A camera-hire firm wants an FPV camera quadcopter it can rent to film crews and pilots. We'd build about 2,000 a year. Renters will land it badly and throw it in a case, so a broken arm has to be changeable with hand tools and no soldering. It should take a flat landing at 6 g. They fly outdoors in dry weather, often from dusty ground. If the radio link drops, it must fly itself home.

It runs 7.5 inch propellers, each giving 25 N at full throttle, from a six-cell 22.2 V battery on an XT60 plug. Packs weigh up to 650 g and are up to 140 mm long. I want 22 minutes' hover on 95 Wh without the extra camera. It also has to carry a 160 g action camera on the usual two-finger M5 joint. Keep it under 950 g without battery or action camera, and let it go into a case 520 x 450 x 160 mm inside with propellers and antennas on. No blades in the flight camera's picture, even with a 130 degree lens, and that camera must tilt by hand from level to 30 degrees up. The picture has to stay steady at full throttle.

The firm already stocks spares, so keep to their fittings: circuit boards on a 30.5 mm square with M3, video units on 25.5 mm with M2, 20 mm wide flight cameras, motors on four M3 at a 19 mm circle, 5 mm bore propellers with M5 nuts, and two 120 mm video antennas on SMA sockets. We're a small moulding and machining firm. We have no carbon laminate, and our moulds won't fill a wall under 1 mm.

---

## What the hire firm's list turns into

I budget 725 g dry, but the materials we can work may bring it nearer 830 g, so I work the loads at that. With a 650 g battery and the 160 g camera it flies at 1.64 kg.

- Full throttle: 25 N up at each motor, 100 N in all, against a weight of 16 N.
- Flat landing: 1.64 x 6 x 9.81 = 97 N, about 24 N a corner. This is close to the thrust case, so one arm section serves both.
- Battery at 6 g: 0.65 x 6 x 9.81 = 38 N. I use 40 N.

## Keeping the blades out of the picture

| Choice | Taken | Rejected, and why |
|---|---|---|
| Rotor layout | Front pair 275 mm apart, rear pair 240, 202 front to rear | Square on the same 327 mm diagonal: discs come within 21 mm of the centre line and hit the 24 mm half-width nose |
| Arms | Four separate, two screws each | Arms and deck in one sheet: one broken arm scraps the frame and strips the whole craft |
| Antennas | Raked 39° aft | Upright on the same sockets: 47.5 + 117 = 164 mm high, too tall for the case |
| Stator | 33 mm across, 6.5 long | 28 mm, same length: about 0.24 N m at the same shear, where the propeller needs 0.33 |

At 35° tilt, the lens stands 61 mm ahead of the front motors. The nearest blade then starts about 75° off straight ahead, so 150° is clear. Front and rear discs pass 13 mm apart.

## Arms that are meant to be replaced

Each arm is a 6 mm phenolic strip, clamped between a 2.5 mm main plate and a 3 mm clamp plate. Two M3 screws come up from below into press nuts. The rear arm is the longer one. If the whole thrust moment reached its near screw hole, 25 x 134 = 3,350 N mm on (18 - 3.3) x 6²/6 = 88 mm³ gives 38 MPa, against roughly 100 MPa for the laminate. A 6 g landing on one corner would quadruple that and snap the arm.

Stiffness is the weak side. With a modulus near 9 GPa and 127 mm free, 25 N bends the rear arm about 7 mm. With some 85 g at its tip it rings near 33 Hz. A thicker arm would add grams to a hover that has almost nothing to spare. Aluminium at 70 GPa, also 6 mm thick but with half the section milled away, would bend about 7 x 9/70 x 2 = 1.8 mm. But it weighs 2.7/1.4 = 1.9 times as much for its size, and the motor end alone, 6.2 cm³, would take 17 g of the front arm's present 24 g. Halving only the free lengths brings the four arms from 110 to 172 g. The hover then needs 205 x (1.542/1.48)^1.5 = 218 W and lasts 95 x 0.8 / 218 = 0.35 h, 21 minutes where 22 are asked.

So the steady picture is missed for now. What has to be worked out is an aluminium arm lightened at its motor end and root too, to about 9 cm³ in front and 11 cm³ behind, which still backs the guard's feet. Then it has to be proved on the picture at full throttle. The model doesn't have this arm.

To change an arm, peel off its lead cover, take out four motor screws and two root screws, and slide the arm out. The motor stays on its leads.

## Lift from a 33 mm stator

Each propeller sits directly on its motor. It needs an estimated 0.33 N m at 21,500 rpm for 25 N.

- Torque: 1300 rpm per volt is 0.0073 N m per ampere, so 45 A gives 0.33 N m. There is no margin above that. The lasting rating is 0.15 N m at 20.5 A.
- Speed: 21,500/1300 = 16.5 V, which leaves 5.7 V of the 22.2 V for losses.
- Hover at 1.48 kg: 3.6 N a rotor, about 0.05 N m.

Thrust pulls the shaft up. A screw and washer under its foot pass the pull to the lower 6 x 12 x 4 bearing, which bears on a step in the motor base. Fourteen magnets sit in a steel ring with a 0.3 mm air gap, and a comb on the bell spaces them.

Each of the four speed controller channels takes 50 A peaks. All motors at full throttle would draw an estimated 165 A through a 60 A plug, so the flight controller allows more than 60 A for 5 s in 30, and then holds the throttle back. Even with no current between bursts, that heats the plug like a steady 165 x √(5/30) = 67 A, so a shorter burst has to be worked out before release.

## A bay between two decks

Six 42 mm standoffs hold the top plate over the boards. The speed controller lies lowest, where the motor leads arrive, with the flight controller 7 mm above it, both on silicone grommets. Video unit and radio receiver lie behind. Air enters behind the front posts and leaves under the tail, past the speed controller.

Three 18 AWG leads run along each arm under a cover. Two 12 AWG leads join the plug to the speed controller, with a 1000 µF capacitor across its pads. The harness between the boards has a loop, so either plug can be pulled with the stack built. The satellite receiver leans back 25° in a pod behind the tail, so that it lies level in forward flight.

The plug sits across the tail, which lets the battery go far aft. With a 138 mm pack and the action camera, the front motors still carry an estimated 56% of the weight.

## Cameras, nose and landing

Two soft inserts grip the flight camera, and lugs on them stop it at 0° and 35°. Wave washers press each side with 60 x (0.9 - 0.5) = 24 N. At friction 0.3 and 4 mm radius that holds about 58 N mm, where a 9 g camera at 6 g needs about 5.

The action camera, 30 mm above its bolt, needs 9.4 x 30 = 280 N mm. An M5 bolt clamps its fingers between nylon prongs.

Soft cheeks reach 21 mm ahead of a level lens and take the knocks. With a 130° lens set level they show at the sides of the picture. The firm has still to say whether it accepts that; if not, cheeks and cage plates must be cut back. Soft guards under the motors carry the feet, and two belly skids stand 4.5 mm off flat ground. A 6 g landing bends the rear arms further than that, so the skids then touch too.

## What each piece is made of

| Pieces | Material | Process | What that asks of the shape |
|---|---|---|---|
| Three plates, four arms | Phenolic laminate | Routed | Flat outlines, rounded inside corners |
| Standoffs, nose bar, clamp washer | Aluminium 6061-T6 | Turned | Round bar work |
| Cage plates | Aluminium 6061-T6 | Milled | 2 mm web, 6 mm bosses for threads |
| Cheeks, guards, skids, camera inserts, tail mount | TPU | Injection moulded | Draft; metal sleeves under the structural screws |
| Side and lead covers | PC | Injection moulded | 1.2 mm walls, 3° draft |
| Action mount, video bracket | PA6 | Injection moulded | Slides for the mount's bolt bore |
| Battery pad | EPDM | Pressed | Ribs on one face |
| Receiver tape; straps | Foam; webbing | Laser cut; straps also sewn | Flat strips |
| Motor base, bell | Aluminium 7075-T6 | Turned, milled | Bearing and shaft fits |
| Flux ring; shaft | Steel S235; stainless 420 | Turned; shaft hardened and ground | 1.3 mm ring; relief grooves on the shaft |
| Two boards | FR4 | Placed and reflowed | 30.5 mm hole square |

At 2,000 craft a year, moulds suit the curved pieces. Propellers are bought, because their tails are about 0.3 mm thick. Stators, magnets, bearings, cameras, radios and antennas are bought too.

## Building and opening it

Motors and rotors are built and balanced first. Arms go on the main plate in a fixture, then the clamp plate, posts, guards and motors. Video unit, receiver, tail and boards drop in from above, followed by nose, covers, top plate, action mount and propellers.

Opening the bay takes ten screws: four in the action mount, two at the rear posts, two in the plug and two in the middle skid.

## Check against the brief

- Volume, 2,000 a year: processes chosen for it.
- Case 520 x 450 x 160 mm: met, at 465 x 392 x 144 mm.
- Dry mass under 950 g: met on paper, 725 to 830 g. To be weighed.
- 25 N a rotor: to be tested. There is no torque in hand, and the 60 A plug allows all four at once only in short bursts, shorter than the 5 s now set.
- 22 minutes' hover: 95 Wh x 0.8 / 205 W = 0.37 h. To be tested.
- Battery 140 mm long: met, with 156 mm between action mount and plug. 650 g: met. All 40 N on the deck's longest span, 40 x 88.5/8 = 443 N mm on (45 - 26 - 4.8) x 2²/6 = 9.5 mm³, gives 47 MPa, against roughly 100.
- 160 g action camera: joint fits; its grip is to be tested.
- No blades at 130°: met, with 150° clear.
- Tilt from level to 30°: met, 0 to 35°.
- Steady picture: missed, because of the arms' 7 mm of bend. A stiffer arm of the same weight has still to be worked out.
- 6 g flat landing: about 38 MPa in the arms. To be tested.
- Arm change without soldering: met. The lead cover needs fresh silicone.
- Dry, dusty outdoor use: to be tested. The cooling openings let dust in, and only bearing shields keep it out of the bearings. The speed controller must not be loaded without moving air.
- Flying home: satellite receiver fitted. To be tested.
- Stocked spares: met, with boards on 30.5 mm and M3, video unit on 25.5 mm and M2, 20 mm camera, motors on four M3 at 19 mm, 5 mm propeller bores with M5, and two SMA sockets.
- No carbon laminate: met, with phenolic.
- Moulded walls of 1 mm or more: missed. Where the cheeks' grooves cross their hollows, 5.4 - 2 - 1.7 - 0.8 = 0.9 mm is left. The grooves must be 0.6 mm deep, not 0.8.

design.py (build123d, millimetres) builds the pieces and their assembly, and ends with product, the parts list, where each made piece names the folder of its shop programs. Its other words: bodies: what moves as one, the first standing still; joins: how the copies of a body hold; joints: a tree, each at 0 in the pose drawn; holds_by: the pair that keeps a setting, or hand, or load; flexible: thin and springy; stops: copies that meet at the end of a range; cables: drawn only; order: each copy with the way it comes from, and how far; show: about six seconds of the product at work; comes_out: pulls right out; carries: the load of its use; yearly: how many are made in a year; spec: the ratings, loads, sizes and flows of such a product; drives: what moves each axis; tools: tool points with their payload; balances: it walks, flies, swims or balances; tolerances: datums, sizes and fits that matter, by piece. Part 1 of 3:

FILE: design.py
"""FPV camera quadcopter with a deadcat frame and 7.5 inch propellers. The nose points to -y, the craft's left to +x."""
import functools
import math

from build123d import *


# ---------------------------------------------------------------- levels
MAIN_Z, MAIN_T, ARM_T, CLAMP_T, TOP_T = 10.5, 2.5, 6, 3, 2
ARM_Z = MAIN_Z + MAIN_T
CLAMP_Z = ARM_Z + ARM_T
DECK_Z = CLAMP_Z + CLAMP_T
STANDOFF_L, STANDOFF_D, STANDOFF_CHAMFER, STANDOFF_THREAD, STANDOFF_DRILL = 42, 5, 0.3, 7.5, 18
TOP_Z = ARM_Z + STANDOFF_L
M2_CLEAR, M3_CLEAR, M5_CLEAR, M3_SINK, M5_SINK = 2.3, 3.3, 5.3, 6.8, 11.3

# ---------------------------------------------------------------- arms (x outward from the motor axis, y toward the horn)
FRONT_MOTOR, FRONT_ANGLE = (137.5, -101), -16
REAR_MOTOR, REAR_ANGLE = (120, 101), 52
ARM_TIP = [(-13, -13), (-2, -19), (12, -22.5), (21.5, -6), (30, 13.5), (24.5, 21), (9, 17), (-2, 19), (-13, 13)]
ARM_WINDOWS = [[(7, -1.5), (15.5, -7), (17.5, 0), (15.5, 7), (7, 1.5)], [(-1.5, 7), (1.5, 7), (6, 14.5), (0, 15.5), (-6, 14.5)],
               [(-1.5, -7), (1.5, -7), (6.5, -15.5), (0, -16), (-6, -14.5)]]
FRONT_SHANK = [(21, 8.8), (31, 6.4), (80, 6.6), (100, 8), (160, 8)]  # distance from the motor, half width
REAR_SHANK = [(21, 8.8), (31, 6.8), (95, 7.8), (122, 9), (200, 9)]
FRONT_BOLTS, REAR_BOLTS = (110, 134), (134, 170)  # distances of the root screws from the motor
ROOT_SLOT_W, ROOT_SLOT_ENDS = 6, (0.35, 0.82)  # lightens each root where the bending has fallen off, as shares of the way from screw to screw
ROOT_GAP, REAR_ROOT_Y = 0.1, -39  # the roots butt on the centre line
MOTOR_PCD, SHAFT_ROOM_D = 19, 8  # motor face: four M3 on a 19 mm circle

# ---------------------------------------------------------------- plates (left half: x, y, and a corner radius where it differs)
MAIN_EDGE = [(20, -122), (24, -118), (24, -113), (27, -110), (27, -102), (24, -99), (24, -88, 7), (34.5, -81.5), (40, -63), (30, -57, 8),
             (28, -38, 20), (51, -6.5), (33.5, 7), (23, 1, 4), (23, 80), (18, 85)]
MAIN_WINDOWS = [[(-15, -117.5), (15, -117.5), (15, -105), (-15, -105)], [(-15, -56), (15, -56), (20, -41), (-20, -41)],
                [(-5, -28), (5, -28), (19, -19), (19, -7), (14, 3), (-14, 3), (-19, -7), (-19, -19)], [(-15, 15.5), (15, 15.5), (15, 27.5), (-15, 27.5)],
                [(-8, 33), (8, 33), (16, 40), (16, 52), (8, 56), (8, 63), (-8, 63), (-8, 56), (-16, 52), (-16, 40)]]
CLAMP_EDGE = [(14, -73.5), (22, -76), (34.5, -80.5), (39.5, -63.5), (29, -57, 8), (27, -38, 20), (49, -5.5), (34, 6), (22, -6, 4), (9, -9), (5, -12)]
CLAMP_WINDOW = [(-9.5, -57), (9.5, -57), (9.5, -17.5), (-9.5, -17.5)]
CLINCH_HOLE, ARM_WASHER_D, ARM_WASHER_T = 4.2, 9, 0.8  # self-clinching nut M3; over an ISO 7093 washer the screw ends level with it
TOP_EDGE = [(20, -88), (24, -83), (24, -66), (22.5, -60), (22.5, 58), (17, 70), (17, 94), (13, 98)]
TOP_WINDOWS = [(-49, 18), (-27, 18), (-5, 18), (24, 16), (43, 14), (59, 10)]  # y and length, under the pad
TOP_WINDOW_W = 26
FRONT_POST, MID_POST, REAR_POST = (17.8, -78.5), (13, 10), (13, 77)
STACK_Y, STACK_PITCH = -30, 30.5  # standard 30.5 mm stack
VIDEO_Y, VIDEO_PITCH = 46, 25.5  # standard 25.5 mm video unit
SOCKET_Y, SOCKET_PITCH, SOCKET_BODY, SOCKET_PINS = 88, 25, (10.4, 17.8), 7.2  # XT60 panel plug, across the tail, so that the battery goes well aft
SOCKET_FLANGE, SOCKET_FLANGE_T = (12, SOCKET_PITCH + 8), 4.5
PAD_T = 2  # keeps the battery off the heads of the rear posts' screws
PAD_RELIEF, PAD_RIM, SOFT_CORNER = 0.6, 1, 1.5
PAD_EDGE = [(5, -60), (10, -69), (21, -58), (21, 56), (16, 68), (8.5, 72), (8.5, 81)]
PAD_RIB_PITCH, PAD_RIB_ANGLE, PAD_GROOVE_W = 2.6, 45, 1.3
PAD_CHEVRON, PAD_CHEVRON_Y, PAD_CHEVRON_PITCH, PAD_CHEVRONS = [(3, 0), (10.5, 5), (10.5, 13), (3, 8)], 11, 16, 3  # pairs of shallow fields
PAD_EYES, PAD_EYE_SIZE, PAD_SPOT, PAD_SPOT_D = (-44.5, -40.5), (4.5, 2.2), (9.5, -54), 4

# ---------------------------------------------------------------- side covers (y, z), from their inner face outward
COVER_X, COVER_WALL, COVER_DRAFT, COVER_ROUND = 18.4, 1.2, 3, 2
STRAP_W, STRAP_T, STRAP_PLACES = 25, 1.5, ((0, -47), (3, 32))  # x shift and front edge of each strap
COVER_MIDDLE, COVER_HIP_RISE, COVER_WAIST_Z, COVER_BROW_Z = 34, 3.5, 42, 45.5
# y at the middle height, and its rake; z of the foot; depths of foot, hip, waist and brow; z at which the hip and the shoulder end
COVER_ROWS = [(-75, 0, DECK_Z, 2.6, 3.2, 2.6, 3.2, 29, 35), (-72.5, 0, DECK_Z, 2.6, 3.2, 2.6, 3.2, 29, 35),  # air inlet behind the front post
              (-68, 0, DECK_Z, 5, 6, 5.2, 5.8, 29, 35), (-58, 0, DECK_Z, 7, 9.5, 5.6, 6.2, 28, 34),  # pillar, which flares behind the front arm
              (-54, 0, DECK_Z, 7, 9.5, 4, 4.6, 28, 34), (-42, 0, DECK_Z, 6, 8, 4, 4.6, 29, 35),
              (-34, 0, DECK_Z, 4.6, 5.8, 4, 4.6, 29, 35), (-6, 0, DECK_Z, 4.6, 5.8, 4, 4.6, 29, 35), (0, 0, DECK_Z, 4.6, 7, 3.6, 4.6, 29, 36),  # flat beside the stack
              (15, 0, ARM_Z, 4.4, 10, 2.8, 4.4, 29, 37.5), (33, -0.5, ARM_Z, 4.4, 9, 2.8, 4.4, 29, 37.5),  # pod beside the rear bay
              (36, -0.5, ARM_Z, 4.4, 10.6, 4, 4.6, 30.5, 39), (38.5, -0.5, ARM_Z, 4.4, 10.6, 4, 4.6, 30.5, 39), (42, -0.5, ARM_Z, 4.4, 8, 2.8, 4.4, 28, 37),  # raked rib
              (56, 0, ARM_Z, 4.2, 6.6, 2.6, 4.2, 27, 36), (63, -0.05, ARM_Z, 4, 5, 2.4, 3, 27, 35)]
COVER_OPENINGS = [(-70, 22, 19, 17), (-25, 22, 24, 21), (-30, 39.8, 13.5, 8),  # y, z, length, height: motor leads, with cooling air, and USB-C
                  (24, 31.5, 14, 2.2)]  # vent in the pod's shoulder
STRAP_ROOM = 3.2  # under the top plate: the webbing with its tape slides through
TAB_L, TAB_T, TAB_H, TAB_PLAY = 6, 1.8, 1.8, 0.3
TOP_TABS, MAIN_TABS, CLAMP_TABS = (-53, 20), (20,), (-53,)

# ---------------------------------------------------------------- lead covers: distance from the motor, half width, height
LEAD_WALL, LEAD_ROUND = 1.2, 2.2
LEAD_COLLAR = [(21.5, 8.3, 9.5), (23.5, 7.7, 9), (29, 6.2, 5.4), (31, 5.5, 4.3)]
FRONT_LEAD_COVER = [*LEAD_COLLAR, (80, 5.6, 4.3), (101, 7, 9), (114, 7, 9)]
REAR_LEAD_COVER = [*LEAD_COLLAR, (102, 6.6, 4.3), (124, 7.6, 9), (144, 7.6, 9)]
FRONT_LEAD_STEP, REAR_LEAD_STEP = 103.5, 126.8  # from here the cover lies on the clamp plate
ARM_PEG, FRONT_PLATE_PEG, REAR_PLATE_PEG = 24, 112, 141  # one pair of pegs enters the arm, the other the clamp plate
PEG_ACROSS, PEG_D, PEG_HOLE, PEG_L, PEG_TIP = 4.8, 1.6, 1.8, 2.8, 0.4

# ---------------------------------------------------------------- guards and skids
SLEEVE_D, SLEEVE_L, SLEEVE_SEAT = 4.5, 2, 4.4  # metal sleeves, pressed in beforehand, carry the screws' pull through guards, skids and cheeks
GUARD_FLOOR, GUARD_RIM, GUARD_RISE, GUARD_PLAY, GUARD_BACK = SLEEVE_L, 2, 1.5, 0.15, -17
GUARD_FEET = [(122, 17.5, 17), (-115, 17.5, 15), (38, 25.5, 10)]  # angle, radius, width
FOOT_T = 5
SKID_H, SKID_FLOOR, SKID_SIZE = 6, SLEEVE_L, (37, 11)

# ---------------------------------------------------------------- nose (y, z), from the cage's inner face outward
CAGE_X, CAGE_T, BOSS_T, CHEEK_T = 18, 2, 6, 5.4
CAGE_EDGE = [(-82.5, ARM_Z, 1), (-123, ARM_Z), (-130, 3), (-177.5, 3), (-183, 11), (-183.8, 18), (-159.7, 52), (-141, 52), (-138, TOP_Z), (-82.5, TOP_Z, 1)]
CAGE_BOSSES = [[(-80, 10), (-91, 10), (-91, 58), (-80, 58)], [(-95, 10), (-116, 10), (-110, 25), (-103, 25)],
               [(-121, 58), (-121, 48), (-127.5, 43.5), (-135.5, 43.5), (-135.5, 58)]]
CAGE_SLITS, SLIT_L, SLIT_W, SLIT_DEPTH = [(-86.8, 42), (-86.8, 45)], 5.6, 1.2, 0.5  # on the rear post
CAGE_FLOOR, CAGE_SCOOPS = 0.9, [[(-92.5, 52.5), (-99, 52.5), (-99, 38), (-92.5, 20)], [(-118, 27), (-127.5, 27), (-127.5, 40), (-118, 44)],
                                 [(-107, 52.8), (-119, 52.8), (-119, 47.5), (-114.5, 40.5), (-107, 40.5)]]
CAGE_POCKETS = [[(-170, 27.5), (-179.5, 17), (-175.5, 8), (-170, 8), (-169.5, 14), (-162, 14), (-162, 24)],
                [(-130.5, 11), (-133, 7.5), (-138, 7.5), (-138, 20), (-134, 28), (-137, 37), (-152, 37), (-145, 48.5), (-139, 48.5), (-139, 42), (-130.5, 41)]]  # under the cheeks
CAGE_WINDOWS = [[(-101, 42), (-104.8, 42), (-104.8, 50), (-101, 50)], [(-104, 38), (-114.5, 38), (-114.5, 33), (-110.5, 28)], [(-117, 16.5), (-115, 23), (-125.5, 23), (-124, 16.5)]]
NOSE_WINDOWS = [[(-148, 47.5), (-157, 47.5), (-168, 33), (-160.5, 29)], [(-141, 12), (-159, 12), (-159, 20), (-155, 20), (-151, 17), (-141, 17)]]
CAGE_FEET, MOUNT_FRONT_Y, CAGE_THREAD, CAGE_DRILL = (-87, -106), -131.5, 8, 9.5
NOSE_BAR = (-164.5, 8.5)
CHEEK_EDGE = [(-124, 0), (-180, 0, 4), (-186, 10), (-187, 19), (-161, TOP_Z), (-139.5, TOP_Z, 1), (-137, 43), (-130, 39), (-130, 21), (-124, 13)]
CHEEK_GROOVES = [[(-136, 2.5), (-138, 2.5), (-138, 11), (-136, 11)], [(-126.5, 3), (-128.5, 3), (-128.5, 8), (-126.5, 8)], [(-134, 40), (-146, 41.5), (-146, 43.5), (-137.5, 42.3)]]
CHEEK_PLAY, CHEEK_BEVEL, CHEEK_SEAT, CHEEK_HOLLOW = 0.1, 0.8, SLEEVE_L, 1.7
CHEEK_HOLLOWS = [[(-171.5, 31), (-181.5, 17), (-176.5, 6), (-169.5, 6), (-169, 13.5), (-161.5, 13.5), (-161.5, 25.5)], [(-151.5, 38), (-144, 50), (-140.5, 50), (-138, 38)],
                 [(-138.5, 6), (-132, 6), (-126.5, 13), (-132, 20.5), (-132, 36), (-135.7, 36), (-135.7, 22), (-138.5, 20)]]
CHEEK_LIPS = [[(-143, 58), (-180, 58), (-180, 37), (-169, 29), (-143, 45)], [(-133, -3), (-156, -3), (-156, 8), (-133, 8)]]  # where the rim hooks behind the cage plate
LIP_T, LIP_HOOK, LIP_ROOT = 1.4, 0.8, 2.4
CAMERA_AT, CAMERA_TILT, CAMERA_RANGE = (-145, 29), 25, 35
CAMERA_W, CAMERA_BACK, CAMERA_FRONT, LENS_D, LENS_REACH = 20, 10, 7, 16, 21  # standard 20 mm camera, M2 side holes
INSERT_KEY, INSERT_SQUEEZE, INSERT_LEAD_IN = 7.5, 0.2, 0.6  # corner radius of the cage's hexagon; the soft key is so much larger on every flat
INSERT_FLOOR, INSERT_BORE, LUG_W, WAVE_GAP = 2.5, 8.4, 2.5, 0.5
INSERT_PLATE = [(-5.5, -3), (1, -13.5), (6, -15), (8, -11), (5, 0), (8, 11), (6, 15), (1, 13.5), (-5.5, 3)]

# ---------------------------------------------------------------- action camera mount
MOUNT_T, MOUNT_EAR_T, MOUNT_BEVEL, MOUNT_SPOT_D, MOUNT_DRAFT = 4, 3, 0.8, 6.8, 1
MOUNT_SLEEVE_L = MOUNT_EAR_T  # the four screws clamp on metal sleeves
MOUNT_POCKETS, MOUNT_POCKET_H = [(0, -107, 10, 30), (11.5, -107, 10, 30)], 1.8  # x, y, width, length, underneath
PRONG_CORE, PRONG_CORE_H, PRONG_CORE_ARCH = (8.3, -107, 3.2, 14), 10, 6.6  # hollows the outer prongs from below, round the bolt
MOUNT_EDGE = [(19, -88.3, 1), (18.5, -121, 8), (26, -127, 4), (26, -136.5, 5), (15, -136.5, 6), (4, -129, 10)]
MOUNT_EARS = [(18, -95, 1), (22.8, -84, 3), (22.8, -73.5, 4.5), (12.8, -73.5, 4.5), (11, -85, 3)]
PIVOT_AT, PRONG_HALF, PRONG_FLARE, PRONG_BEVEL = (-107, 68.5), 12, 3, 0.5
PRONG_R, FINGER_T, FINGER_GAP, FINGER_R = 7.5, 3, 3.2, 8.5  # standard two-finger action camera joint: M5, knuckles of R7.5, roots 8.5 from the bolt
CLAMP_WASHER_D, CLAMP_WASHER_T, CLAMP_WASHER_BEVEL, PIVOT_NUT_SUNK, PIVOT_NUT_GRIP = 14, 5.1, 0.5, 3.6, 7.85
WASHER_SPIGOT_D, WASHER_SPIGOT_L, WASHER_SUNK = 10.4, 3.6, 3.5  # it bears on the floor of a recess

# ---------------------------------------------------------------- tail
TAIL_FRONT, TAIL_RAKE, TAIL_BEND, TAIL_FULLNESS, TAIL_WALL, TAIL_DRAFT = 62.5, 3, 80, 3.5, 1.2, 1  # the flanks run straight to the bend, and from there round the end
TAIL_ROWS = [(8, 22.8, 117), (15, 22.6, 116.8), (22, 22.3, 116.5), (29, 21.2, 116), (36, 19.9, 114), (43, 19.3, 110), (50, 19, 104.5), (57, 18.8, 98)]  # z, half width, y of the end
TAIL_RIM = [(89, ARM_Z), (97, 21), (113.5, 21), (135, 11)]  # the lower edge rises behind the main plate, and lets the cooling air out
TAIL_COLLAR_D, TAIL_COLLAR_H, TAIL_BORE = 7.8, 12, STANDOFF_D + 0.3  # round each rear standoff
SOCKET_PLAY = 0.3  # the battery plug lies in a well, until its two screws draw it to the top plate
TAIL_EAR, TAIL_EAR_SIDE = (108, 30.5), [(6.5, 8), (6.2, 19, 8), (5.7, 23, 8), (5.5, 31, 2.4)]  # the ears hold the receiver's dipole, aft of the plates; radius and x
TAIL_EYE_D, TAIL_EYE_DEPTH = 4.5, 0.5
TAIL_LUG, TAIL_LUG_SIZE, TAIL_LUG_X, TAIL_LUG_ROUND, TAIL_LUG_DRAFT = (82, 19.8), (14, 13.4), 30, 4.5, 5
TAIL_LUG_CORE, TAIL_PEG, TAIL_PEG_D, TAIL_PEG_L = (25.8, 82, 5.4, 8), (83, 17.5), 1.8, 2.5  # the lugs are hollowed from below
DIPOLE_D, DIPOLE_L, DIPOLE_THROAT, DIPOLE_PLAY = 4, 57, 3.2, 0.3  # it snaps into the ears from below
GPS_AT, GPS_TILT, GPS_SIZE, GPS_PLAY = (124.2, 17.5), 25, (15, 15, 5.2), 0.3  # leans back, so that it is level in forward flight
ANTENNA_FOOT, ANTENNA_RAKE, ANTENNA_SPLAY, ANTENNA_TURNS = (11, 105.5, 47.5), 39, 10.5, (68, 52)
SMA_D, SMA_FLATS, SMA_HEX_T, SMA_THREAD_L, SMA_NUT_T, SMA_PLUG_H, SMA_PLUG_DEPTH = 6.35, 8, 2, 10.4, 1.8, 8, 5.5  # SMA, 1/4-36
SMA_SEAT_T, SMA_BOSS_D, SMA_PLUG_Z, SMA_KEY = 3, 13, 2.4, (1.4, 5)  # a rib inside keeps each socket's hexagon from turning
CAP_Z, CAP_R, CAP_HALF = 106, 15.7, 11

# ---------------------------------------------------------------- straps (x, z): bars of the buckle, and the arcs that the webbing takes
BUCKLE_BARS, BUCKLE_WIRE, FOLD_R = ((-46.5, 72), (-42, 79.5)), 3, 2.25
STRAP_NEAR, STRAP_FAR, STRAP_CROWN = (-34, 12), (25, 8), ((-11, 74), 26)
STRAP_TAIL_X, STRAP_TAIL_GAP, STRAP_END_L = -28, 0.5, 26  # the short end lies back on the webbing, where it is bar-tacked
HOOK_W, HOOK_T = 20, 0.7  # hook and loop between the two layers

# ---------------------------------------------------------------- motor, from its mounting face
BASE_D, BASE_T, SHOULDER_D, TUBE_D, TUBE_TOP, TUBE_BORE = 27, 4, 15.6, 14.46, 19, 10.6
SCALLOPS, SCALLOP_AT, SCALLOP_R, LEAD_IN = 4, 14.8, 6.5, 0.3
BEARING_D, BEARING_BORE, BEARING_W, BEARING_RACE, BEARING_Z = 12, 6, 4, 7.8, (3, 15)  # MR126ZZ
BEARING_SEAT, END_PLAY = BEARING_D - 0.01, 0.1
SHAFT_FOOT = BEARING_Z[0] - END_PLAY  # the screw clamps on the shaft, not through the balls
STATOR_D, STATOR_BORE, STATOR_Z, STACK_H, TEETH, TOOTH_W, YOKE_W, COIL_RISE = 33, 14.5, 8.5, 6.5, 12, 3.3, 1.8, 2.6
POLES, AIR_GAP, MAGNET_W = 14, 0.3, 6
COMB_H, COMB_SLOT = 2, MAGNET_W + 0.1  # the bell's skirt ends in a comb that spaces the magnets and sets their height
BELL_D, RING_BORE, RING_Z, RING_H, RING_CHAMFER = 39.2, 36.6, 8, 9.2, 0.2
BELL_Z, COLLAR_T, COLLAR_D = RING_Z + RING_H, 0.7, 7.6
CEILING_Z, SEAT_Z, SEAT_D, SKIRT_BORE = TUBE_TOP + COLLAR_T, 26, 12, 34.8
SKIRT_Z = STATOR_Z + STACK_H - COMB_H
SPIGOT_D, BELL_SEAT_D = RING_BORE + 0.04, BEARING_BORE + 0.03  # press fits
BELL_CROWN = [(BELL_D / 2, 20.4), (18.3, 21.3), (7.5, 22.6), (SEAT_D / 2, SEAT_Z)]
BELL_WINDOWS, BELL_WINDOW = 9, [(8.4, -1.9), (16.6, -4.9), (16.6, 4.9), (8.4, 1.9)]
STUD_D, STUD_THREAD, SHAFT_TOP, SHAFT_THREAD, SHAFT_BORE = 5, 15, 44, 6.5, 2.5  # propeller face: 5 mm bore, M5, for hubs 5 to 10 high
STUD_Z, STUD_CHAMFER, RELIEF_D, RELIEF_W = SEAT_Z - 0.5, 0.5, 5.6, 0.9

# ---------------------------------------------------------------- propeller (the trade's 7.5 x 3.5 inch, a consumable), from its seat
HUB_D, HUB_H, HUB_BORE, HUB_DRAFT, BLADES, BLADE_Z, ROOT_FILLET = 14, 9.5, 5.05, 0.7, 3, 4.6, 1.5
# radius; y and z of the leading edge; y and z of the trailing edge; thickness; camber; taper toward the tail (0 is an ellipse, 1 an aerofoil)
BLADE_ROWS = [(4, 3.6, 0.8, -3.6, -1.2, 4.4, 0, 0), (15, 7.7, 3.3, -6.1, -3.5, 3.1, 0.6, 0.8), (25, 10.3, 3.7, -8.1, -4.7, 2.3, 0.8, 1), (35, 11, 3.4, -8.6, -4.3, 1.9, 0.8, 1),
              (45, 10.6, 2.8, -8, -3.1, 1.7, 0.7, 1), (55, 9.8, 2.3, -6.9, -2.1, 1.55, 0.6, 1), (65, 8.8, 1.9, -5.8, -1.3, 1.4, 0.45, 1), (75, 7.6, 1.5, -4.9, -0.9, 1.25, 0.35, 1),
              (85, 6.2, 1.1, -4.1, -0.7, 1.1, 0.25, 1), (95, 4.6, 0.8, -3.4, -0.4, 1, 0.2, 1)]  # pitch about 90 mm, to suit the motor's torque
BLADE_TIP = [(0, -15), (70, -15), (94.8, -2.8, 2.5), (94.8, 3.6, 4), (70, 15), (0, 15)]
BLADE_ANGLES = (3, 73, 74, 4)

# ---------------------------------------------------------------- electronics
BOARD_T, BOARD_HALF, BOARD_HOLE, ESC_HALF, FC_HALF = 1.6, 19.6, 4, 35, 26
NUT_H, GROMMET_D, GROMMET_LIP = 2.4, 6.5, 3.5
GROMMET_H = 2 * GROMMET_LIP + BOARD_T
ESC_Z = DECK_Z + NUT_H + GROMMET_LIP
FC_Z = ESC_Z + GROMMET_H
BRIDGE_PITCH, REAR_BRIDGE_Y, PHASE_PAD_IN, PHASE_HOLE = 5.8, 2.6, 1.85, 1.8
BATTERY_PAD, BATTERY_HOLE, CAPACITOR_PAD, CAPACITOR_HOLE, ESC_SOCKET = (4, 31), 3, (2.5, 33.1), 0.9, (13.1, 30.5)
FC_SOCKETS = {"harness": (12.4, 1), "video": (-0.5, 1), "receiver": (-10, 1), "camera": (0, -1), "satellite": (11, -1)}  # x, and the rear (1) or front edge
VIDEO_W, VIDEO_H, BRACKET_H, BRACKET_T = 32, 9, 4, 1.6
CAPACITOR_D, CAPACITOR_L, CAPACITOR_Y, CAPACITOR_Z = 12.5, 20, 7, 21
CLIP_Y, CLIP_L, CLIP_T, CLIP_BARB, CLIP_DRAFT = 20, 7, 1.2, 0.5, 3  # two arms on the bracket hold the capacitor
RECEIVER_SIZE, RECEIVER_Y, TAPE_T = (11, 18, 3.5), 74, 1

UP = (Align.CENTER, Align.CENTER, Align.MIN)
DOWN = (Align.CENTER, Align.CENTER, Align.MAX)
MOTORS = [(*FRONT_MOTOR, FRONT_ANGLE), (-FRONT_MOTOR[0], FRONT_MOTOR[1], 180 - FRONT_ANGLE),
          (-REAR_MOTOR[0], REAR_MOTOR[1], 180 - REAR_ANGLE), (*REAR_MOTOR, REAR_ANGLE)]
MOTOR_NAMES = ["front left", "front right", "rear right", "rear left"]
ARMS = [Location((x, y, 0), angle) for x, y, angle in MOTORS]


# ================================================================ helpers
def both(*points):
    """Each point and its twin across the centre line."""
    return [(side * x, y) for x, y in points for side in (1, -1)]


def whole(half):
    """A symmetric outline from its left half."""
    return [*half, *[(-x, *rest) for x, *rest in reversed(half)]]


def square(pitch, y=0):
    return both((pitch / 2, y - pitch / 2), (pitch / 2, y + pitch / 2))


def polar(radius, angle):
    return radius * math.cos(math.radians(angle)), radius * math.sin(math.radians(angle))


def anticlockwise(points):
    area = sum(a[0] * b[1] - b[0] * a[1] for a, b in zip(points, [*points[1:], points[0]]))
    return list(points) if area > 0 else list(points)[::-1]


def inset(points, by):
    """The polygon with every side moved inward."""
    points, moved = anticlockwise(points), []
    for k, point in enumerate(points):
        before, here, after = (Vector(*p[:2]) for p in (points[k - 1], point, points[(k + 1) % len(points)]))
        first, second = (Vector(0, 0, 1).cross(side.normalized()) for side in (here - before, after - here))
        corner = here + (first + second) * (by / (1 + first.dot(second)))
        moved.append((corner.X, corner.Y, *point[2:]))
    return moved


def outline(points, radius=0, plane=Plane.XY):
    """A polygon with rounded corners; a point's third number is its own radius."""
    points = anticlockwise(points)
    radii = {(round(x, 6), round(y, 6)): own[0] if own else radius for x, y, *own in points}
    with BuildSketch() as sketch:
        Polygon(*radii, align=None)
        for size in sorted(set(radii.values()) - {0}):
            fillet([v for v in sketch.vertices() if radii.get((round(v.X, 6), round(v.Y, 6))) == size], size)
    return plane * sketch.sketch


def rectangle(x, y, length, height):
    return [(x - length / 2, y - height / 2), (x + length / 2, y - height / 2), (x + length / 2, y + height / 2), (x - length / 2, y + height / 2)]


def hexagon(flats):
    return [polar(flats / math.sqrt(3), 30 + 60 * k) for k in range(6)]


def turned(profile):
    """Half section (radius, z) of a round piece."""
    return outline(profile, plane=Plane.XZ)


def mirrored(piece, about):
    with BuildPart() as twin:
        add(piece)
        mirror(about=about, mode=Mode.REPLACE)
    return twin.part


def outward(side, x, y, z):
    """z of the piece points out of the left (1) or right (-1) flank."""
    return Location((side * x, y, z), (0, side * 90, 0))


def on_arm(k, distance, across=0, z=0):
    """A point of arm k, so far from its motor."""
    return (ARMS[k] * Pos(-distance, across, z)).position


MOTOR_HOLES = [polar(MOTOR_PCD / 2, 45 + 90 * k) for k in range(4)]
ARM_BOLTS = [tuple(on_arm(k, d))[:2] for k, bolts in enumerate((FRONT_BOLTS, FRONT_BOLTS, REAR_BOLTS, REAR_BOLTS)) for d in bolts]
PLATE_PEGS = [tuple(on_arm(k, d, side * PEG_ACROSS))[:2] for k, d in enumerate((FRONT_PLATE_PEG, FRONT_PLATE_PEG, REAR_PLATE_PEG, REAR_PLATE_PEG)) for side in (1, -1)]
POSTS = both(FRONT_POST, MID_POST, REAR_POST)
CAGE_SCREWS = both(*[(CAGE_X + BOSS_T / 2, y) for y in CAGE_FEET])
MOUNT_SCREWS = both((CAGE_X + BOSS_T / 2, MOUNT_FRONT_Y))
SOCKET_SCREWS = both((SOCKET_PITCH / 2, SOCKET_Y))
INSERT_TURN = -CAMERA_RANGE / 2
CAMERA_KEY = [(CAMERA_AT[0] + y, CAMERA_AT[1] + z) for y, z in (polar(INSERT_KEY, INSERT_TURN + 60 * k) for k in range(6))]


def tab_slots(places):
    with BuildSketch() as slots:
        with Locations(*both(*[(COVER_X + TAB_T / 2, y) for y in places])):
            SlotCenterToCenter(TAB_L - 0.8, TAB_T + 2 * TAB_PLAY, rotation=90)
    return slots.sketch


def socket_window():
    return outline(rectangle(0, SOCKET_Y, *[size + 0.6 for size in reversed(SOCKET_BODY)]), 1.3)


# ================================================================ frame
def make_main_plate():
    with BuildPart() as plate:
        extrude(outline(whole(MAIN_EDGE), 2), MAIN_T)
        for window in MAIN_WINDOWS:
            extrude(outline(window, 3), MAIN_T, mode=Mode.SUBTRACT)
        extrude(tab_slots(MAIN_TABS), MAIN_T, mode=Mode.SUBTRACT)
        with Locations(*ARM_BOLTS, *POSTS, *CAGE_SCREWS):
            Hole(M3_CLEAR / 2)
        with Locations(*square(VIDEO_PITCH, VIDEO_Y)):
            Hole(M2_CLEAR / 2)
    return plate.part


def make_clamp_plate():
    with BuildPart() as plate:
        extrude(outline(whole(CLAMP_EDGE), 2), CLAMP_T)
        extrude(outline(CLAMP_WINDOW, 4), CLAMP_T, mode=Mode.SUBTRACT)
        extrude(tab_slots(CLAMP_TABS), CLAMP_T, mode=Mode.SUBTRACT)
        with Locations(*ARM_BOLTS):
            Hole(CLINCH_HOLE / 2)
        with Locations(*PLATE_PEGS):
            Hole(PEG_HOLE / 2)
        with Locations(*[Location((x, y, 0), (180, 0, 0)) for x, y in square(STACK_PITCH, STACK_Y)]):
            CounterSinkHole(M3_CLEAR / 2, M3_SINK / 2, counter_sink_angle=90)
    return plate.part


def make_top_plate():
    with BuildPart() as plate:
        extrude(outline(whole(TOP_EDGE), 3), TOP_T)
        for y, length in TOP_WINDOWS:
            extrude(outline(rectangle(0, y, TOP_WINDOW_W, length), 4), TOP_T, mode=Mode.SUBTRACT)
        extrude(socket_window(), TOP_T, mode=Mode.SUBTRACT)
        extrude(tab_slots(TOP_TABS), TOP_T, mode=Mode.SUBTRACT)
        with Locations(*both(FRONT_POST, REAR_POST), *SOCKET_SCREWS):
            Hole(M3_CLEAR / 2)
        with Locations(*[(*at, TOP_T) for at in both(MID_POST)]):
            CounterSinkHole(M3_CLEAR / 2, M3_SINK / 2, counter_sink_angle=90)  # under the pad
    return plate.part


def arm_edge(shank):
    return [*[(-d, -half, 6) for d, half in reversed(shank)], *ARM_TIP, *[(-d, half, 6) for d, half in shank]]


def arm(shank, bolts, room):
    with BuildPart() as blank:
        extrude(outline(arm_edge(shank), 3), ARM_T)
        extrude(room, ARM_T, mode=Mode.INTERSECT)  # mitres the root
        for window in ARM_WINDOWS:
            extrude(outline(window, 1.3), ARM_T, mode=Mode.SUBTRACT)
        near, far = (bolts[0] + share * (bolts[1] - bolts[0]) for share in ROOT_SLOT_ENDS)
        with BuildSketch():
            with Locations((-(near + far) / 2, 0)):
                SlotOverall(far - near, ROOT_SLOT_W)
        extrude(amount=ARM_T, mode=Mode.SUBTRACT)
        with Locations(*MOTOR_HOLES, *[(-d, 0) for d in bolts]):
            Hole(M3_CLEAR / 2)
        with Locations((-ARM_PEG, PEG_ACROSS), (-ARM_PEG, -PEG_ACROSS)):
            Hole(PEG_HOLE / 2)
        Hole(SHAFT_ROOM_D / 2)
    return blank.part


def make_front_arm():
    return arm(FRONT_SHANK, FRONT_BOLTS, ARMS[1].inverse() * outline(rectangle(-100 - ROOT_GAP, 0, 200, 400)))


def make_rear_arm():
    return arm(REAR_SHANK, REAR_BOLTS, ARMS[3].inverse() * outline(rectangle(100 + ROOT_GAP, REAR_ROOT_Y + 100, 200, 200)))


def drilled(radius, depth):
    """Half section of a blind hole with its drill point, from z = 0 up."""
    return [(0, 0), (radius, 0), (radius, depth), (0, depth + 0.6 * radius)]


def tapped_m3(thread, drill):
    with BuildPart() as hole:
        revolve(turned(drilled(1.25, drill)), Axis.Z)
        Cylinder(1.5, thread, align=UP)
    return hole.part


def spacer(length):
    hole = tapped_m3(STANDOFF_THREAD, STANDOFF_DRILL)
    with BuildPart() as bar:
        Cylinder(STANDOFF_D / 2, length, align=UP)
        chamfer(bar.edges().filter_by(GeomType.CIRCLE), STANDOFF_CHAMFER)
        with Locations(Location(), Location((0, 0, length), (180, 0, 0))):
            add(hole, mode=Mode.SUBTRACT)
    return bar.part


def make_standoff():
    return spacer(STANDOFF_L)


def make_nose_bar():
    return spacer(2 * CAGE_X)


def pad_fields(grow=0):
    """The smooth fields among the ribs: chevrons and two spots."""
    chevrons = [[(side * x, PAD_CHEVRON_Y + k * PAD_CHEVRON_PITCH + y) for x, y in PAD_CHEVRON] for k in range(PAD_CHEVRONS) for side in (1, -1)]
    with BuildSketch() as fields:
        add([outline(inset(chevron, -grow), SOFT_CORNER + grow) for chevron in chevrons])
        with Locations(*both(PAD_SPOT)):
            Circle(PAD_SPOT_D / 2 + grow)
    return fields.sketch


def pad_eyes(grow=0):
    with BuildSketch() as eyes:
        with Locations(*[(0, y) for y in PAD_EYES]):
            SlotOverall(*[size + 2 * grow for size in PAD_EYE_SIZE])
    return eyes.sketch


def make_battery_pad():
    edge, lands = whole(PAD_EDGE), [pad_fields(PAD_RIM), pad_eyes(PAD_RIM)]
    with BuildSketch() as grooves:
        with Locations(Rot(0, 0, PAD_RIB_ANGLE)):
            with GridLocations(1, PAD_RIB_PITCH, 1, 60):
                Rectangle(200, PAD_GROOVE_W)
        add(outline(inset(edge, PAD_RIM), SOFT_CORNER), mode=Mode.INTERSECT)
        for land in lands:
            add(land, mode=Mode.SUBTRACT)
    relief = [groove for groove in grooves.faces() if groove.area > 2 * PAD_GROOVE_W ** 2] + pad_fields().faces()
    with BuildPart() as pad:
        extrude(outline(edge, SOFT_CORNER), PAD_T)
        extrude([Pos(0, 0, PAD_T - PAD_RELIEF) * face for face in relief], PAD_RELIEF, dir=(0, 0, 1), mode=Mode.SUBTRACT)
        extrude(pad_eyes(), PAD_T, mode=Mode.SUBTRACT)
    return pad.part


# ================================================================ covers and guards
def cover_section(row, wall):
    """Across the flank from its foot up: hip, shoulder, waist and brow. With a wall it is the room's, and reaches past the inner face."""
    y, rake, foot_z, foot, hip, waist, brow, hip_z, shoulder_z = row
    lean, proud, hollow, stretch = math.tan(math.radians(COVER_DRAFT)), COVER_ROUND - wall, COVER_ROUND + wall, math.hypot(1, rake)
    below = -2 * wall
    corners = [(foot_z + below * lean, below), (foot_z + foot * lean, foot, proud), (foot_z + COVER_HIP_RISE, hip, proud), (hip_z, hip, proud), (shoulder_z, waist, hollow),
               (COVER_WAIST_Z, waist, hollow), (COVER_BROW_Z, brow, proud), (TOP_Z - brow * lean, brow, proud), (TOP_Z - below * lean, below)]
    plane = Plane((y, COVER_MIDDLE, 0), x_dir=(rake, 1, 0), z_dir=(1, -rake, 0))
    return outline([((z - COVER_MIDDLE) * stretch, *rest) for z, *rest in inset(corners, wall)], plane=plane)


def cover_body(wall, past=1):
    """The side cover as a solid, or with a wall the room inside it, which runs out past both ends."""
    rows = COVER_ROWS
    if wall:
        slopes = [math.atan2(b[4] - a[4], b[0] - a[0]) for a, b in zip(rows, rows[1:])]
        middle = [(row[0] + wall * math.sin((before + after) / 2), *row[1:]) for row, before, after in zip(rows[1:], slopes, slopes[1:])]
        rows = [(rows[0][0] - past, *rows[0][1:]), *middle, rows[-1], (rows[-1][0] + past, *rows[-1][1:])]
    with BuildPart() as body:
        loft([cover_section(row, wall) for row in rows], ruled=True)
    return body.part


@functools.cache
def cover_blank():
    """The outside, with its tabs and openings."""
    skin, depth = cover_body(0), max(row[4] for row in COVER_ROWS)
    reliefs = [(y + STRAP_W / 2, TOP_Z, STRAP_W + 2, 2 * STRAP_ROOM + 0.8) for _, y in STRAP_PLACES]
    tabs = [*[(y, TOP_Z + TAB_H / 2 - 0.3) for y in TOP_TABS], *[(y, ARM_Z - TAB_H / 2 + 0.3) for y in MAIN_TABS], *[(y, DECK_Z - TAB_H / 2 + 0.3) for y in CLAMP_TABS]]
    with BuildPart() as blank:
        add(skin)
        for y, z in tabs:
            extrude(outline(rectangle(y, z, TAB_L, TAB_H + 0.6)), TAB_T)
        for opening in (*COVER_OPENINGS, *reliefs):
            extrude(-outline(rectangle(*opening), 0.9, Plane.XY.offset(depth)).face(), depth, taper=COVER_DRAFT, mode=Mode.SUBTRACT)
    return blank.part


@functools.cache
def make_left_side_cover():
    blank, room = cover_blank(), cover_body(COVER_WALL)
    with BuildPart() as cover:
        add(blank)
        add(room, mode=Mode.SUBTRACT)
    return cover.part


def make_right_side_cover():
    return mirrored(make_left_side_cover(), Plane.XY)


def lead_channel(rows, wall, past=0.5):
    """The lead cover as a solid, or with a wall the room under it, which runs out past both ends."""
    if wall:
        rows = [(rows[0][0] - past, *rows[0][1:]), *rows, (rows[-1][0] + past, *rows[-1][1:])]
    lean = math.tan(math.radians(COVER_DRAFT))
    sections = [outline(whole([(half - wall, 0), (half - wall - lean * (height - wall), height - wall, LEAD_ROUND - wall)]), plane=Plane.YZ.offset(-d)) for d, half, height in rows]
    with BuildPart() as channel:
        loft(sections, ruled=True)
    return channel.part


def lead_step(step):
    return outline([(-step + 0.4, 0), (-step, CLAMP_T), (-200, CLAMP_T), (-200, 0)], plane=Plane.XZ)


def lead_room(rows, step, plate_peg, past=0.5):
    """The room for the leads and the clamp plate, less a rib over each peg."""
    channel = lead_channel(rows, LEAD_WALL, past)
    with BuildPart() as room:
        add(channel)
        for d in (ARM_PEG, plate_peg):
            for side in (1, -1):
                extrude(outline(rectangle(-d, side * (PEG_ACROSS + 2 * PEG_D), PEG_D + 0.1, 5 * PEG_D + 0.1), 0.6), 2 * ARM_T, taper=-0.5, mode=Mode.SUBTRACT)
        extrude(lead_step(step), 15, both=True)
    return room.part


def lead_pegs(plate_peg):
    radius = PEG_D / 2
    with BuildPart() as peg:
        revolve(turned([(0, 0), (0, -PEG_L), (radius - PEG_TIP, -PEG_L), (radius, 2 * PEG_TIP - PEG_L), (radius, 0)]), Axis.Z)
    return [Pos(-d, side * PEG_ACROSS, z) * peg.part for d, z in ((ARM_PEG, 0), (plate_peg, CLAMP_T)) for side in (1, -1)]


def lead_cover(rows, step, plate_peg):
    skin, room, pegs = lead_channel(rows, 0), lead_room(rows, step, plate_peg), lead_pegs(plate_peg)
    with BuildPart() as cover:
        add(skin)
        add(room, mode=Mode.SUBTRACT)
        add(pegs)
    return cover.part


def make_front_lead_cover():
    return lead_cover(FRONT_LEAD_COVER, FRONT_LEAD_STEP, FRONT_PLATE_PEG)


def make_rear_lead_cover():
    return lead_cover(REAR_LEAD_COVER, REAR_LEAD_STEP, REAR_PLATE_PEG)


@functools.cache
def make_arm_guard_a():
    """For the front right and rear left arms; z = 0 is the arm's underside."""
    tip = [(-FRONT_SHANK[0][0], -FRONT_SHANK[0][1]), *ARM_TIP, (-FRONT_SHANK[0][0], FRONT_SHANK[0][1])]
    edge, wall = outline(inset(tip, -GUARD_RIM), 4), ARM_T + GUARD_RISE
    with BuildPart() as guard:
        extrude(edge, wall, taper=1.5)
        extrude(-edge.face(), GUARD_FLOOR, taper=12)
        mouth = outline(inset(tip, -GUARD_PLAY - wall * math.tan(math.radians(1))), 3, Plane.XY.offset(wall))
        extrude(-mouth.face(), wall, taper=1, mode=Mode.SUBTRACT)
        extrude(outline([(GUARD_BACK, 0), (GUARD_BACK + 2, wall), (-30, wall), (-30, -GUARD_FLOOR), (GUARD_BACK + 0.5, -GUARD_FLOOR)], plane=Plane.XZ), 30, both=True, mode=Mode.SUBTRACT)
        for angle, radius, width in GUARD_FEET:
            root = outline(rectangle(radius - 1, 0, FOOT_T, width), 1.5, Plane.XY.offset(-GUARD_FLOOR))
            sole = outline(rectangle(radius, 0, FOOT_T / 2, width / 2), 1, Plane.XY.offset(-ARM_Z))
            loft([Rot(0, 0, angle) * root, Rot(0, 0, angle) * sole])
        for window in ARM_WINDOWS:
            extrude(outline(inset(window, 0.5), 0.8), -GUARD_FLOOR, mode=Mode.SUBTRACT)
        with Locations(*MOTOR_HOLES):
            Hole(SLEEVE_SEAT / 2)
        Hole(SHAFT_ROOM_D / 2)
    return guard.part


def make_arm_guard_b():
    return mirrored(make_arm_guard_a(), Plane.XZ)


def skid_pocket():
    with BuildPart() as pocket:
        extrude(outline(rectangle(0, 0, 2 * MID_POST[0] - 11, SKID_SIZE[1] - 4.4), 1.5), SKID_H - SKID_FLOOR, taper=10)
    return pocket.part


def make_belly_skid():
    pocket = skid_pocket()
    with BuildPart() as skid:
        extrude(outline(rectangle(0, 0, *SKID_SIZE), 4), SKID_H, taper=10)
        add(pocket, mode=Mode.SUBTRACT)
        with Locations(*[(x, 0, SKID_FLOOR) for x, _ in both(MID_POST)]):
            Cone(3.1, 3.3, SKID_H - SKID_FLOOR, align=UP, mode=Mode.SUBTRACT)
            Hole(SLEEVE_SEAT / 2)
    return skid.part


# ================================================================ nose
def cage_pockets():
    return Sketch() + [outline(pocket, 1.8, Plane.XY.offset(CAGE_FLOOR)) for pocket in (*CAGE_SCOOPS, *CAGE_POCKETS)]


@functools.cache
def make_left_cage_plate():
    thread, pockets = tapped_m3(CAGE_THREAD, CAGE_DRILL), cage_pockets()
    with BuildPart() as cage:
        for boss in CAGE_BOSSES:
            extrude(outline(boss, 2), BOSS_T)
        extrude(outline(CAGE_EDGE, 2), BOSS_T, mode=Mode.INTERSECT)
        extrude(outline(CAGE_EDGE, 2), CAGE_T)
        for window in (*CAGE_WINDOWS, *NOSE_WINDOWS, CAMERA_KEY):
            extrude(outline(window, 1.8), CAGE_T, mode=Mode.SUBTRACT)
        extrude(pockets, CAGE_T, mode=Mode.SUBTRACT)
        with BuildSketch(Plane.XY.offset(BOSS_T)):
            with Locations(*CAGE_SLITS):
                SlotOverall(SLIT_L, SLIT_W)
        extrude(amount=-SLIT_DEPTH, mode=Mode.SUBTRACT)
        with Locations(NOSE_BAR):
            Hole(M3_CLEAR / 2)
        with Locations(*[Location((y, ARM_Z, BOSS_T / 2), (-90, 0, 0)) for y in CAGE_FEET], Location((MOUNT_FRONT_Y, TOP_Z, BOSS_T / 2), (90, 0, 0))):
            add(thread, mode=Mode.SUBTRACT)
    return cage.part


def make_right_cage_plate():
    return mirrored(make_left_cage_plate(), Plane.XY)


def cheek_pocket():
    """The room that the cage plate takes in the cheek."""
    with BuildPart() as pocket:
        extrude(outline(inset(CAGE_EDGE, -CHEEK_PLAY - CAGE_T * math.tan(math.radians(COVER_DRAFT))), 2), CAGE_T, taper=COVER_DRAFT)
        for hollow in CHEEK_HOLLOWS:
            extrude(outline(hollow, 1.8, Plane.XY.offset(CAGE_T)), CHEEK_HOLLOW)
    return pocket.part


def cheek_lips():
    """They lie on the cage plate's inner face; their bevel leads them over its edge."""
    with BuildPart() as lips:
        for stretch in CHEEK_LIPS:
            extrude(outline(stretch), -LIP_T)
        extrude(outline(inset(CAGE_EDGE, -LIP_ROOT), 2), -LIP_T, mode=Mode.INTERSECT)
        edge = [corner[:2] for corner in CAGE_EDGE]
        loft([outline(inset(edge, by), plane=Plane.XY.offset(z)) for by, z in ((LIP_HOOK, 0), (LIP_HOOK, LIP_HOOK - LIP_T), (0, -LIP_T))], ruled=True, mode=Mode.SUBTRACT)
    return lips.part


@functools.cache
def make_left_nose_cheek():
    face, pocket, lips = Plane.XY.offset(CHEEK_T), cheek_pocket(), cheek_lips()
    with BuildPart() as cheek:
        extrude(outline(CHEEK_EDGE, 2), CHEEK_T, taper=1.5)
        chamfer(cheek.edges().group_by(Axis.Z)[-1], CHEEK_BEVEL)
        add(pocket, mode=Mode.SUBTRACT)
        add(lips)
        for window in (*NOSE_WINDOWS, CAMERA_KEY):
            extrude(-outline(inset(window, -0.4), 1.8, face).face(), CHEEK_T - CAGE_T, taper=8, mode=Mode.SUBTRACT)
        for groove in CHEEK_GROOVES:
            extrude(-outline(groove, 0.5, face).face(), 0.8, taper=10, mode=Mode.SUBTRACT)
        with Locations((*NOSE_BAR, CAGE_T + CHEEK_SEAT)):
            Cone(3.2, 3.7, CHEEK_T - CAGE_T - CHEEK_SEAT, align=UP, mode=Mode.SUBTRACT)
            Hole(SLEEVE_SEAT / 2)
    return cheek.part


def make_right_nose_cheek():
    return mirrored(make_left_nose_cheek(), Plane.XY)


def make_camera_insert():
    """From the camera's side (z = 0) outward, x aft; its two lugs end the camera's tilt."""
    reach, half = CAGE_X - CAMERA_W / 2, CAMERA_W / 2
    lug = [(5.5, half), (CAMERA_BACK, half), (CAMERA_BACK, half + LUG_W), (5.5, half + LUG_W)]
    lugs = [Rot(0, 0, side * CAMERA_RANGE / 2) * outline([(x, side * y) for x, y in lug], plane=Plane.XY.offset(-LUG_W)) for side in (1, -1)]
    key = inset([polar(INSERT_KEY, 60 * k) for k in range(6)], -INSERT_SQUEEZE)
    with BuildPart() as insert:
        extrude(outline(INSERT_PLATE, 1.5), 2)
        for sketch in lugs:
            extrude(sketch, LUG_W + 2)
        Cone(INSERT_KEY + 0.6, INSERT_KEY + 0.2, reach, align=UP)
        extrude(outline(key, 2, Plane.XY.offset(reach)), CAGE_T)
        chamfer(insert.edges().group_by(Axis.Z)[-1], INSERT_LEAD_IN)
        with Locations((0, 0, INSERT_FLOOR)):
            Cone(INSERT_BORE / 2 - 0.2, INSERT_BORE / 2, reach + CAGE_T - INSERT_FLOOR, align=UP, mode=Mode.SUBTRACT)
            Hole(M2_CLEAR / 2)
    return insert.part


def mount_cores():
    """The pockets under the base, and the hollows of the outer prongs."""
    with BuildPart() as cores:
        for (x, *rest), radius, height in (*[(pocket, 2, MOUNT_POCKET_H) for pocket in MOUNT_POCKETS], (PRONG_CORE, 1, PRONG_CORE_H)):
            for across in {x, -x}:
                extrude(outline(rectangle(across, *rest), radius), height, taper=MOUNT_DRAFT)
        with Locations(outward(1, 0, PIVOT_AT[0], PIVOT_AT[1] - TOP_Z)):
            Cylinder(PRONG_CORE_ARCH, 2 * PRONG_HALF, mode=Mode.SUBTRACT)
    return cores.part


def pivot_bore(side):
    """One half of the bolt's way through the prongs: with the nut's pocket on the left, with the washer's recess on the right."""
    with BuildPart() as bore:
        with Locations(outward(side, 0, PIVOT_AT[0], PIVOT_AT[1] - TOP_Z)):
            Cylinder(M5_CLEAR / 2, 3 * PRONG_HALF, align=UP)
        if side > 0:
            extrude(outline(hexagon(PIVOT_NUT_GRIP), plane=Plane((PRONG_HALF - PIVOT_NUT_SUNK, PIVOT_AT[0], PIVOT_AT[1] - TOP_Z), (0, 0, 1), (1, 0, 0))), 3 * PRONG_HALF)  # grips the M5 nut
        else:
            with Locations(outward(side, PRONG_HALF - WASHER_SUNK, PIVOT_AT[0], PIVOT_AT[1] - TOP_Z)):
                Cylinder(WASHER_SPIGOT_D / 2 + 0.15, 3 * PRONG_HALF, align=UP)
    return bore.part

def make_action_mount():
    """z = 0 is the top of the cage; the mould parts level with the underside of the ears."""
    y, z = PIVOT_AT[0], PIVOT_AT[1] - TOP_Z
    lean, cores, bores = math.tan(math.radians(MOUNT_DRAFT / 2)), mount_cores(), [pivot_bore(side) for side in (1, -1)]

    def drafted(half, low, sign):
        """Across the prongs: so wide at the bolt."""
        return whole([(half + sign * lean * (height - z), height) for height in (low, z + 2 * PRONG_R)])

    with BuildPart() as prongs:
        with BuildSketch(Plane.YZ):
            with BuildLine():
                Polyline((y - PRONG_R, z), (y - PRONG_R - PRONG_FLARE, MOUNT_T / 2), (y + PRONG_R + PRONG_FLARE, MOUNT_T / 2), (y + PRONG_R, z))
                ThreePointArc((y + PRONG_R, z), (y, z + PRONG_R), (y - PRONG_R, z))
            make_face()
        extrude(amount=2 * PRONG_HALF, both=True)
        extrude(outline(drafted(PRONG_HALF, 0, -1), plane=Plane.XZ.offset(-y)), 2 * PRONG_R, both=True, mode=Mode.INTERSECT)
        flanks = prongs.faces().sort_by(Axis.X)
        chamfer([*flanks[0].edges(), *flanks[-1].edges()], PRONG_BEVEL)
    with BuildPart() as ears:
        extrude(outline(whole(MOUNT_EARS), plane=Plane.XY.offset(TOP_T)), MOUNT_EAR_T)
        chamfer(ears.edges().group_by(Axis.Z)[-1], MOUNT_BEVEL)
    with BuildPart() as mount:
        extrude(outline(whole(MOUNT_EDGE)), MOUNT_T)
        chamfer(mount.edges().group_by(Axis.Z)[-1], MOUNT_BEVEL)
        add([ears.part, prongs.part])
        add([cores, *bores], mode=Mode.SUBTRACT)
        for x, _ in both(((FINGER_T + FINGER_GAP) / 2, 0)):
            extrude(outline(drafted(FINGER_GAP / 2, z - FINGER_R, 1), plane=Plane.XZ.offset(-y).move(Pos(x, 0, 0))), 2 * PRONG_R, both=True, mode=Mode.SUBTRACT)
        with Locations(*[(*at, MOUNT_T) for at in MOUNT_SCREWS]):
            CounterBoreHole(SLEEVE_SEAT / 2, MOUNT_SPOT_D / 2, MOUNT_T - MOUNT_SLEEVE_L)
        with Locations(*both(FRONT_POST)):
            Hole(SLEEVE_SEAT / 2)
    return mount.part


def make_clamp_washer():
    with BuildPart() as washer:
        Cylinder(CLAMP_WASHER_D / 2, CLAMP_WASHER_T - WASHER_SPIGOT_L, align=DOWN)
        chamfer(washer.edges().group_by(Axis.Z)[-1], CLAMP_WASHER_BEVEL)
        Cylinder(WASHER_SPIGOT_D / 2, CLAMP_WASHER_T, align=DOWN)
        CounterSinkHole(M5_CLEAR / 2, M5_SINK / 2, counter_sink_angle=90)
    return washer.part


# ================================================================ tail and rear bay
def antenna_seat(side):
    x, y, z = ANTENNA_FOOT
    return Pos(side * x, y, z) * Rot(-ANTENNA_RAKE, 0, 0) * Rot(0, side * ANTENNA_SPLAY, 0)


def gps_seat():
    return Location((0, *GPS_AT), (-GPS_TILT, 0, 0))


def tail_plan(z, half, end, front):
    """The tail's outline at one height: straight flanks, and a full, round end."""
    turns = [math.radians(angle) for angle in (0, 5, 15, 30, 45, 60, 75, 85)]
    quarter = [(half * math.cos(turn) ** (2 / TAIL_FULLNESS), TAIL_BEND + (end - TAIL_BEND) * math.sin(turn) ** (2 / TAIL_FULLNESS)) for turn in turns]
    with BuildSketch(Plane.XY.offset(z)) as plan:
        with BuildLine():
            Spline(*quarter, (0, end), *[(-x, y) for x, y in reversed(quarter)], tangents=[(0, 1), (0, -1)])
            Polyline((-half, TAIL_BEND), (-half, front), (half, front), (half, TAIL_BEND))
        make_face()
    return plan.sketch


def tail_body(wall, front):
    """The tail's shell as a solid, or with a wall the room inside it."""
    plans = []
    for k, (z, half, end) in enumerate(TAIL_ROWS):
        low, high = TAIL_ROWS[max(k - 1, 0)], TAIL_ROWS[min(k + 1, len(TAIL_ROWS) - 1)]
        side, rear = (wall * math.hypot(1, (high[n] - low[n]) / (high[0] - low[0])) for n in (1, 2))
        plans.append(tail_plan(z, half - side, end - rear, front))
    with BuildPart() as body:
        loft(plans)
    return body.part


def tail_side(low=None):
    """Seen from the side: what lies behind the front edge and over the rim, or with a level."""
    rim = [(TAIL_FRONT, TOP_Z), (TAIL_FRONT + STANDOFF_L * math.tan(math.radians(TAIL_RAKE)), ARM_Z), *TAIL_RIM, (200, TAIL_RIM[-1][1])]
    rest = [(200, TOP_Z)] if low is None else [(200, low), (0, low), (0, TOP_Z)]
    return outline([*rim, *rest], plane=Plane.YZ)


def antenna_bore(side):
    """The socket's hole, and the room for its nut and a spanner."""
    with BuildPart() as bore:
        with Locations(antenna_seat(side)):
            Cylinder(SMA_D / 2 + 0.15, SMA_SEAT_T, align=DOWN)
            Cone(SMA_BOSS_D / 2, SMA_BOSS_D / 2 + SMA_SEAT_T, SMA_SEAT_T, align=UP)
    return bore.part


@functools.cache
def tail_blank():
    """The outside of the tail mount: shell, lugs, ears, antenna seats, the satellite receiver's pod and the battery plug's well."""
    shell, cradle, bores = tail_body(0, TAIL_FRONT - 1), Plane(gps_seat()), [antenna_bore(side) for side in (1, -1)]
    root, tip, pocket = TAIL_ROWS[-1][1], TAIL_EAR_SIDE[-1][1], GPS_SIZE[0] / 2 + GPS_PLAY
    with BuildPart() as lug:
        extrude(outline(rectangle(*TAIL_LUG, *TAIL_LUG_SIZE), TAIL_LUG_ROUND, Plane.YZ.offset(root)), TAIL_LUG_X - root, taper=TAIL_LUG_DRAFT)
        fillet(lug.edges().group_by(Axis.X)[-1], TAIL_LUG_ROUND / 2)
        with Locations(outward(1, TAIL_LUG_X - 1, *TAIL_PEG)):
            Cone(TAIL_PEG_D / 2 + 0.2, TAIL_PEG_D / 3, TAIL_PEG_L + 1, align=UP)
    with BuildPart() as ear:
        revolve(turned([(0, TAIL_EAR_SIDE[0][1]), *TAIL_EAR_SIDE, (0, tip)]), Axis.Z)
        with Locations((0, 0, tip)):
            Cone(TAIL_EYE_D / 2 - TAIL_EYE_DEPTH, TAIL_EYE_D / 2, TAIL_EYE_DEPTH, align=DOWN, mode=Mode.SUBTRACT)
    with BuildPart() as boss:
        with Locations((*ANTENNA_FOOT[:2], TAIL_EAR[1])):
            Cone(SMA_BOSS_D / 2, SMA_BOSS_D / 2 - 1, TOP_Z - TAIL_EAR[1], align=UP, rotation=(0, 0, -90))
        split(bisect_by=Plane(antenna_seat(1)), keep=Keep.BOTTOM)
        fillet(boss.faces().filter_by(GeomType.PLANE).sort_by(Axis.Z)[-1].edges(), 1)
    with BuildPart() as pod:
        length = TAIL_RIM[-1][0] - TAIL_EAR[0]
        extrude(outline(rectangle(0, TAIL_RIM[-1][0] - length / 2, 2 * (pocket + 1.5 * TAIL_WALL), length), 3, Plane.XY.offset(TAIL_RIM[-1][1] - 1)), TAIL_EAR[1], taper=2)
        split(bisect_by=cradle.offset(GPS_SIZE[2]), keep=Keep.BOTTOM)
    fore, aft, over = (tuple(cradle.from_local_coords((0, y, z)))[1:] for y, z in ((-pocket, 0), (pocket, 0), (pocket, 2 * GPS_SIZE[2])))
    well = [size + 2 * SOCKET_PLAY for size in reversed(SOCKET_FLANGE)]
    with BuildPart() as blank:
        add([shell, pod.part])
        for piece in (lug.part, outward(1, 0, *TAIL_EAR) * ear.part, boss.part):
            add([piece, piece.mirror(Plane.YZ)])
        extrude(tail_side(), 2 * TAIL_LUG_X, both=True, mode=Mode.INTERSECT)
        add(bores, mode=Mode.SUBTRACT)
        extrude(outline([fore, aft, over, (fore[0], fore[1] + 2 * GPS_SIZE[2])], plane=Plane.YZ), pocket, both=True, mode=Mode.SUBTRACT)
        extrude(outline(rectangle(0, SOCKET_Y, *well), 4, Plane.XY.offset(TOP_Z - SOCKET_FLANGE_T)), SOCKET_FLANGE_T, taper=-2, mode=Mode.SUBTRACT)
        extrude(socket_window().moved(Pos(0, 0, TOP_Z)), -2 * SOCKET_FLANGE_T, mode=Mode.SUBTRACT)
        with Locations(*[(*at, TOP_Z) for at in SOCKET_SCREWS]):
            Cylinder(M3_CLEAR / 2 + 0.15, 2 * SOCKET_FLANGE_T, align=DOWN, mode=Mode.SUBTRACT)
    return blank.part
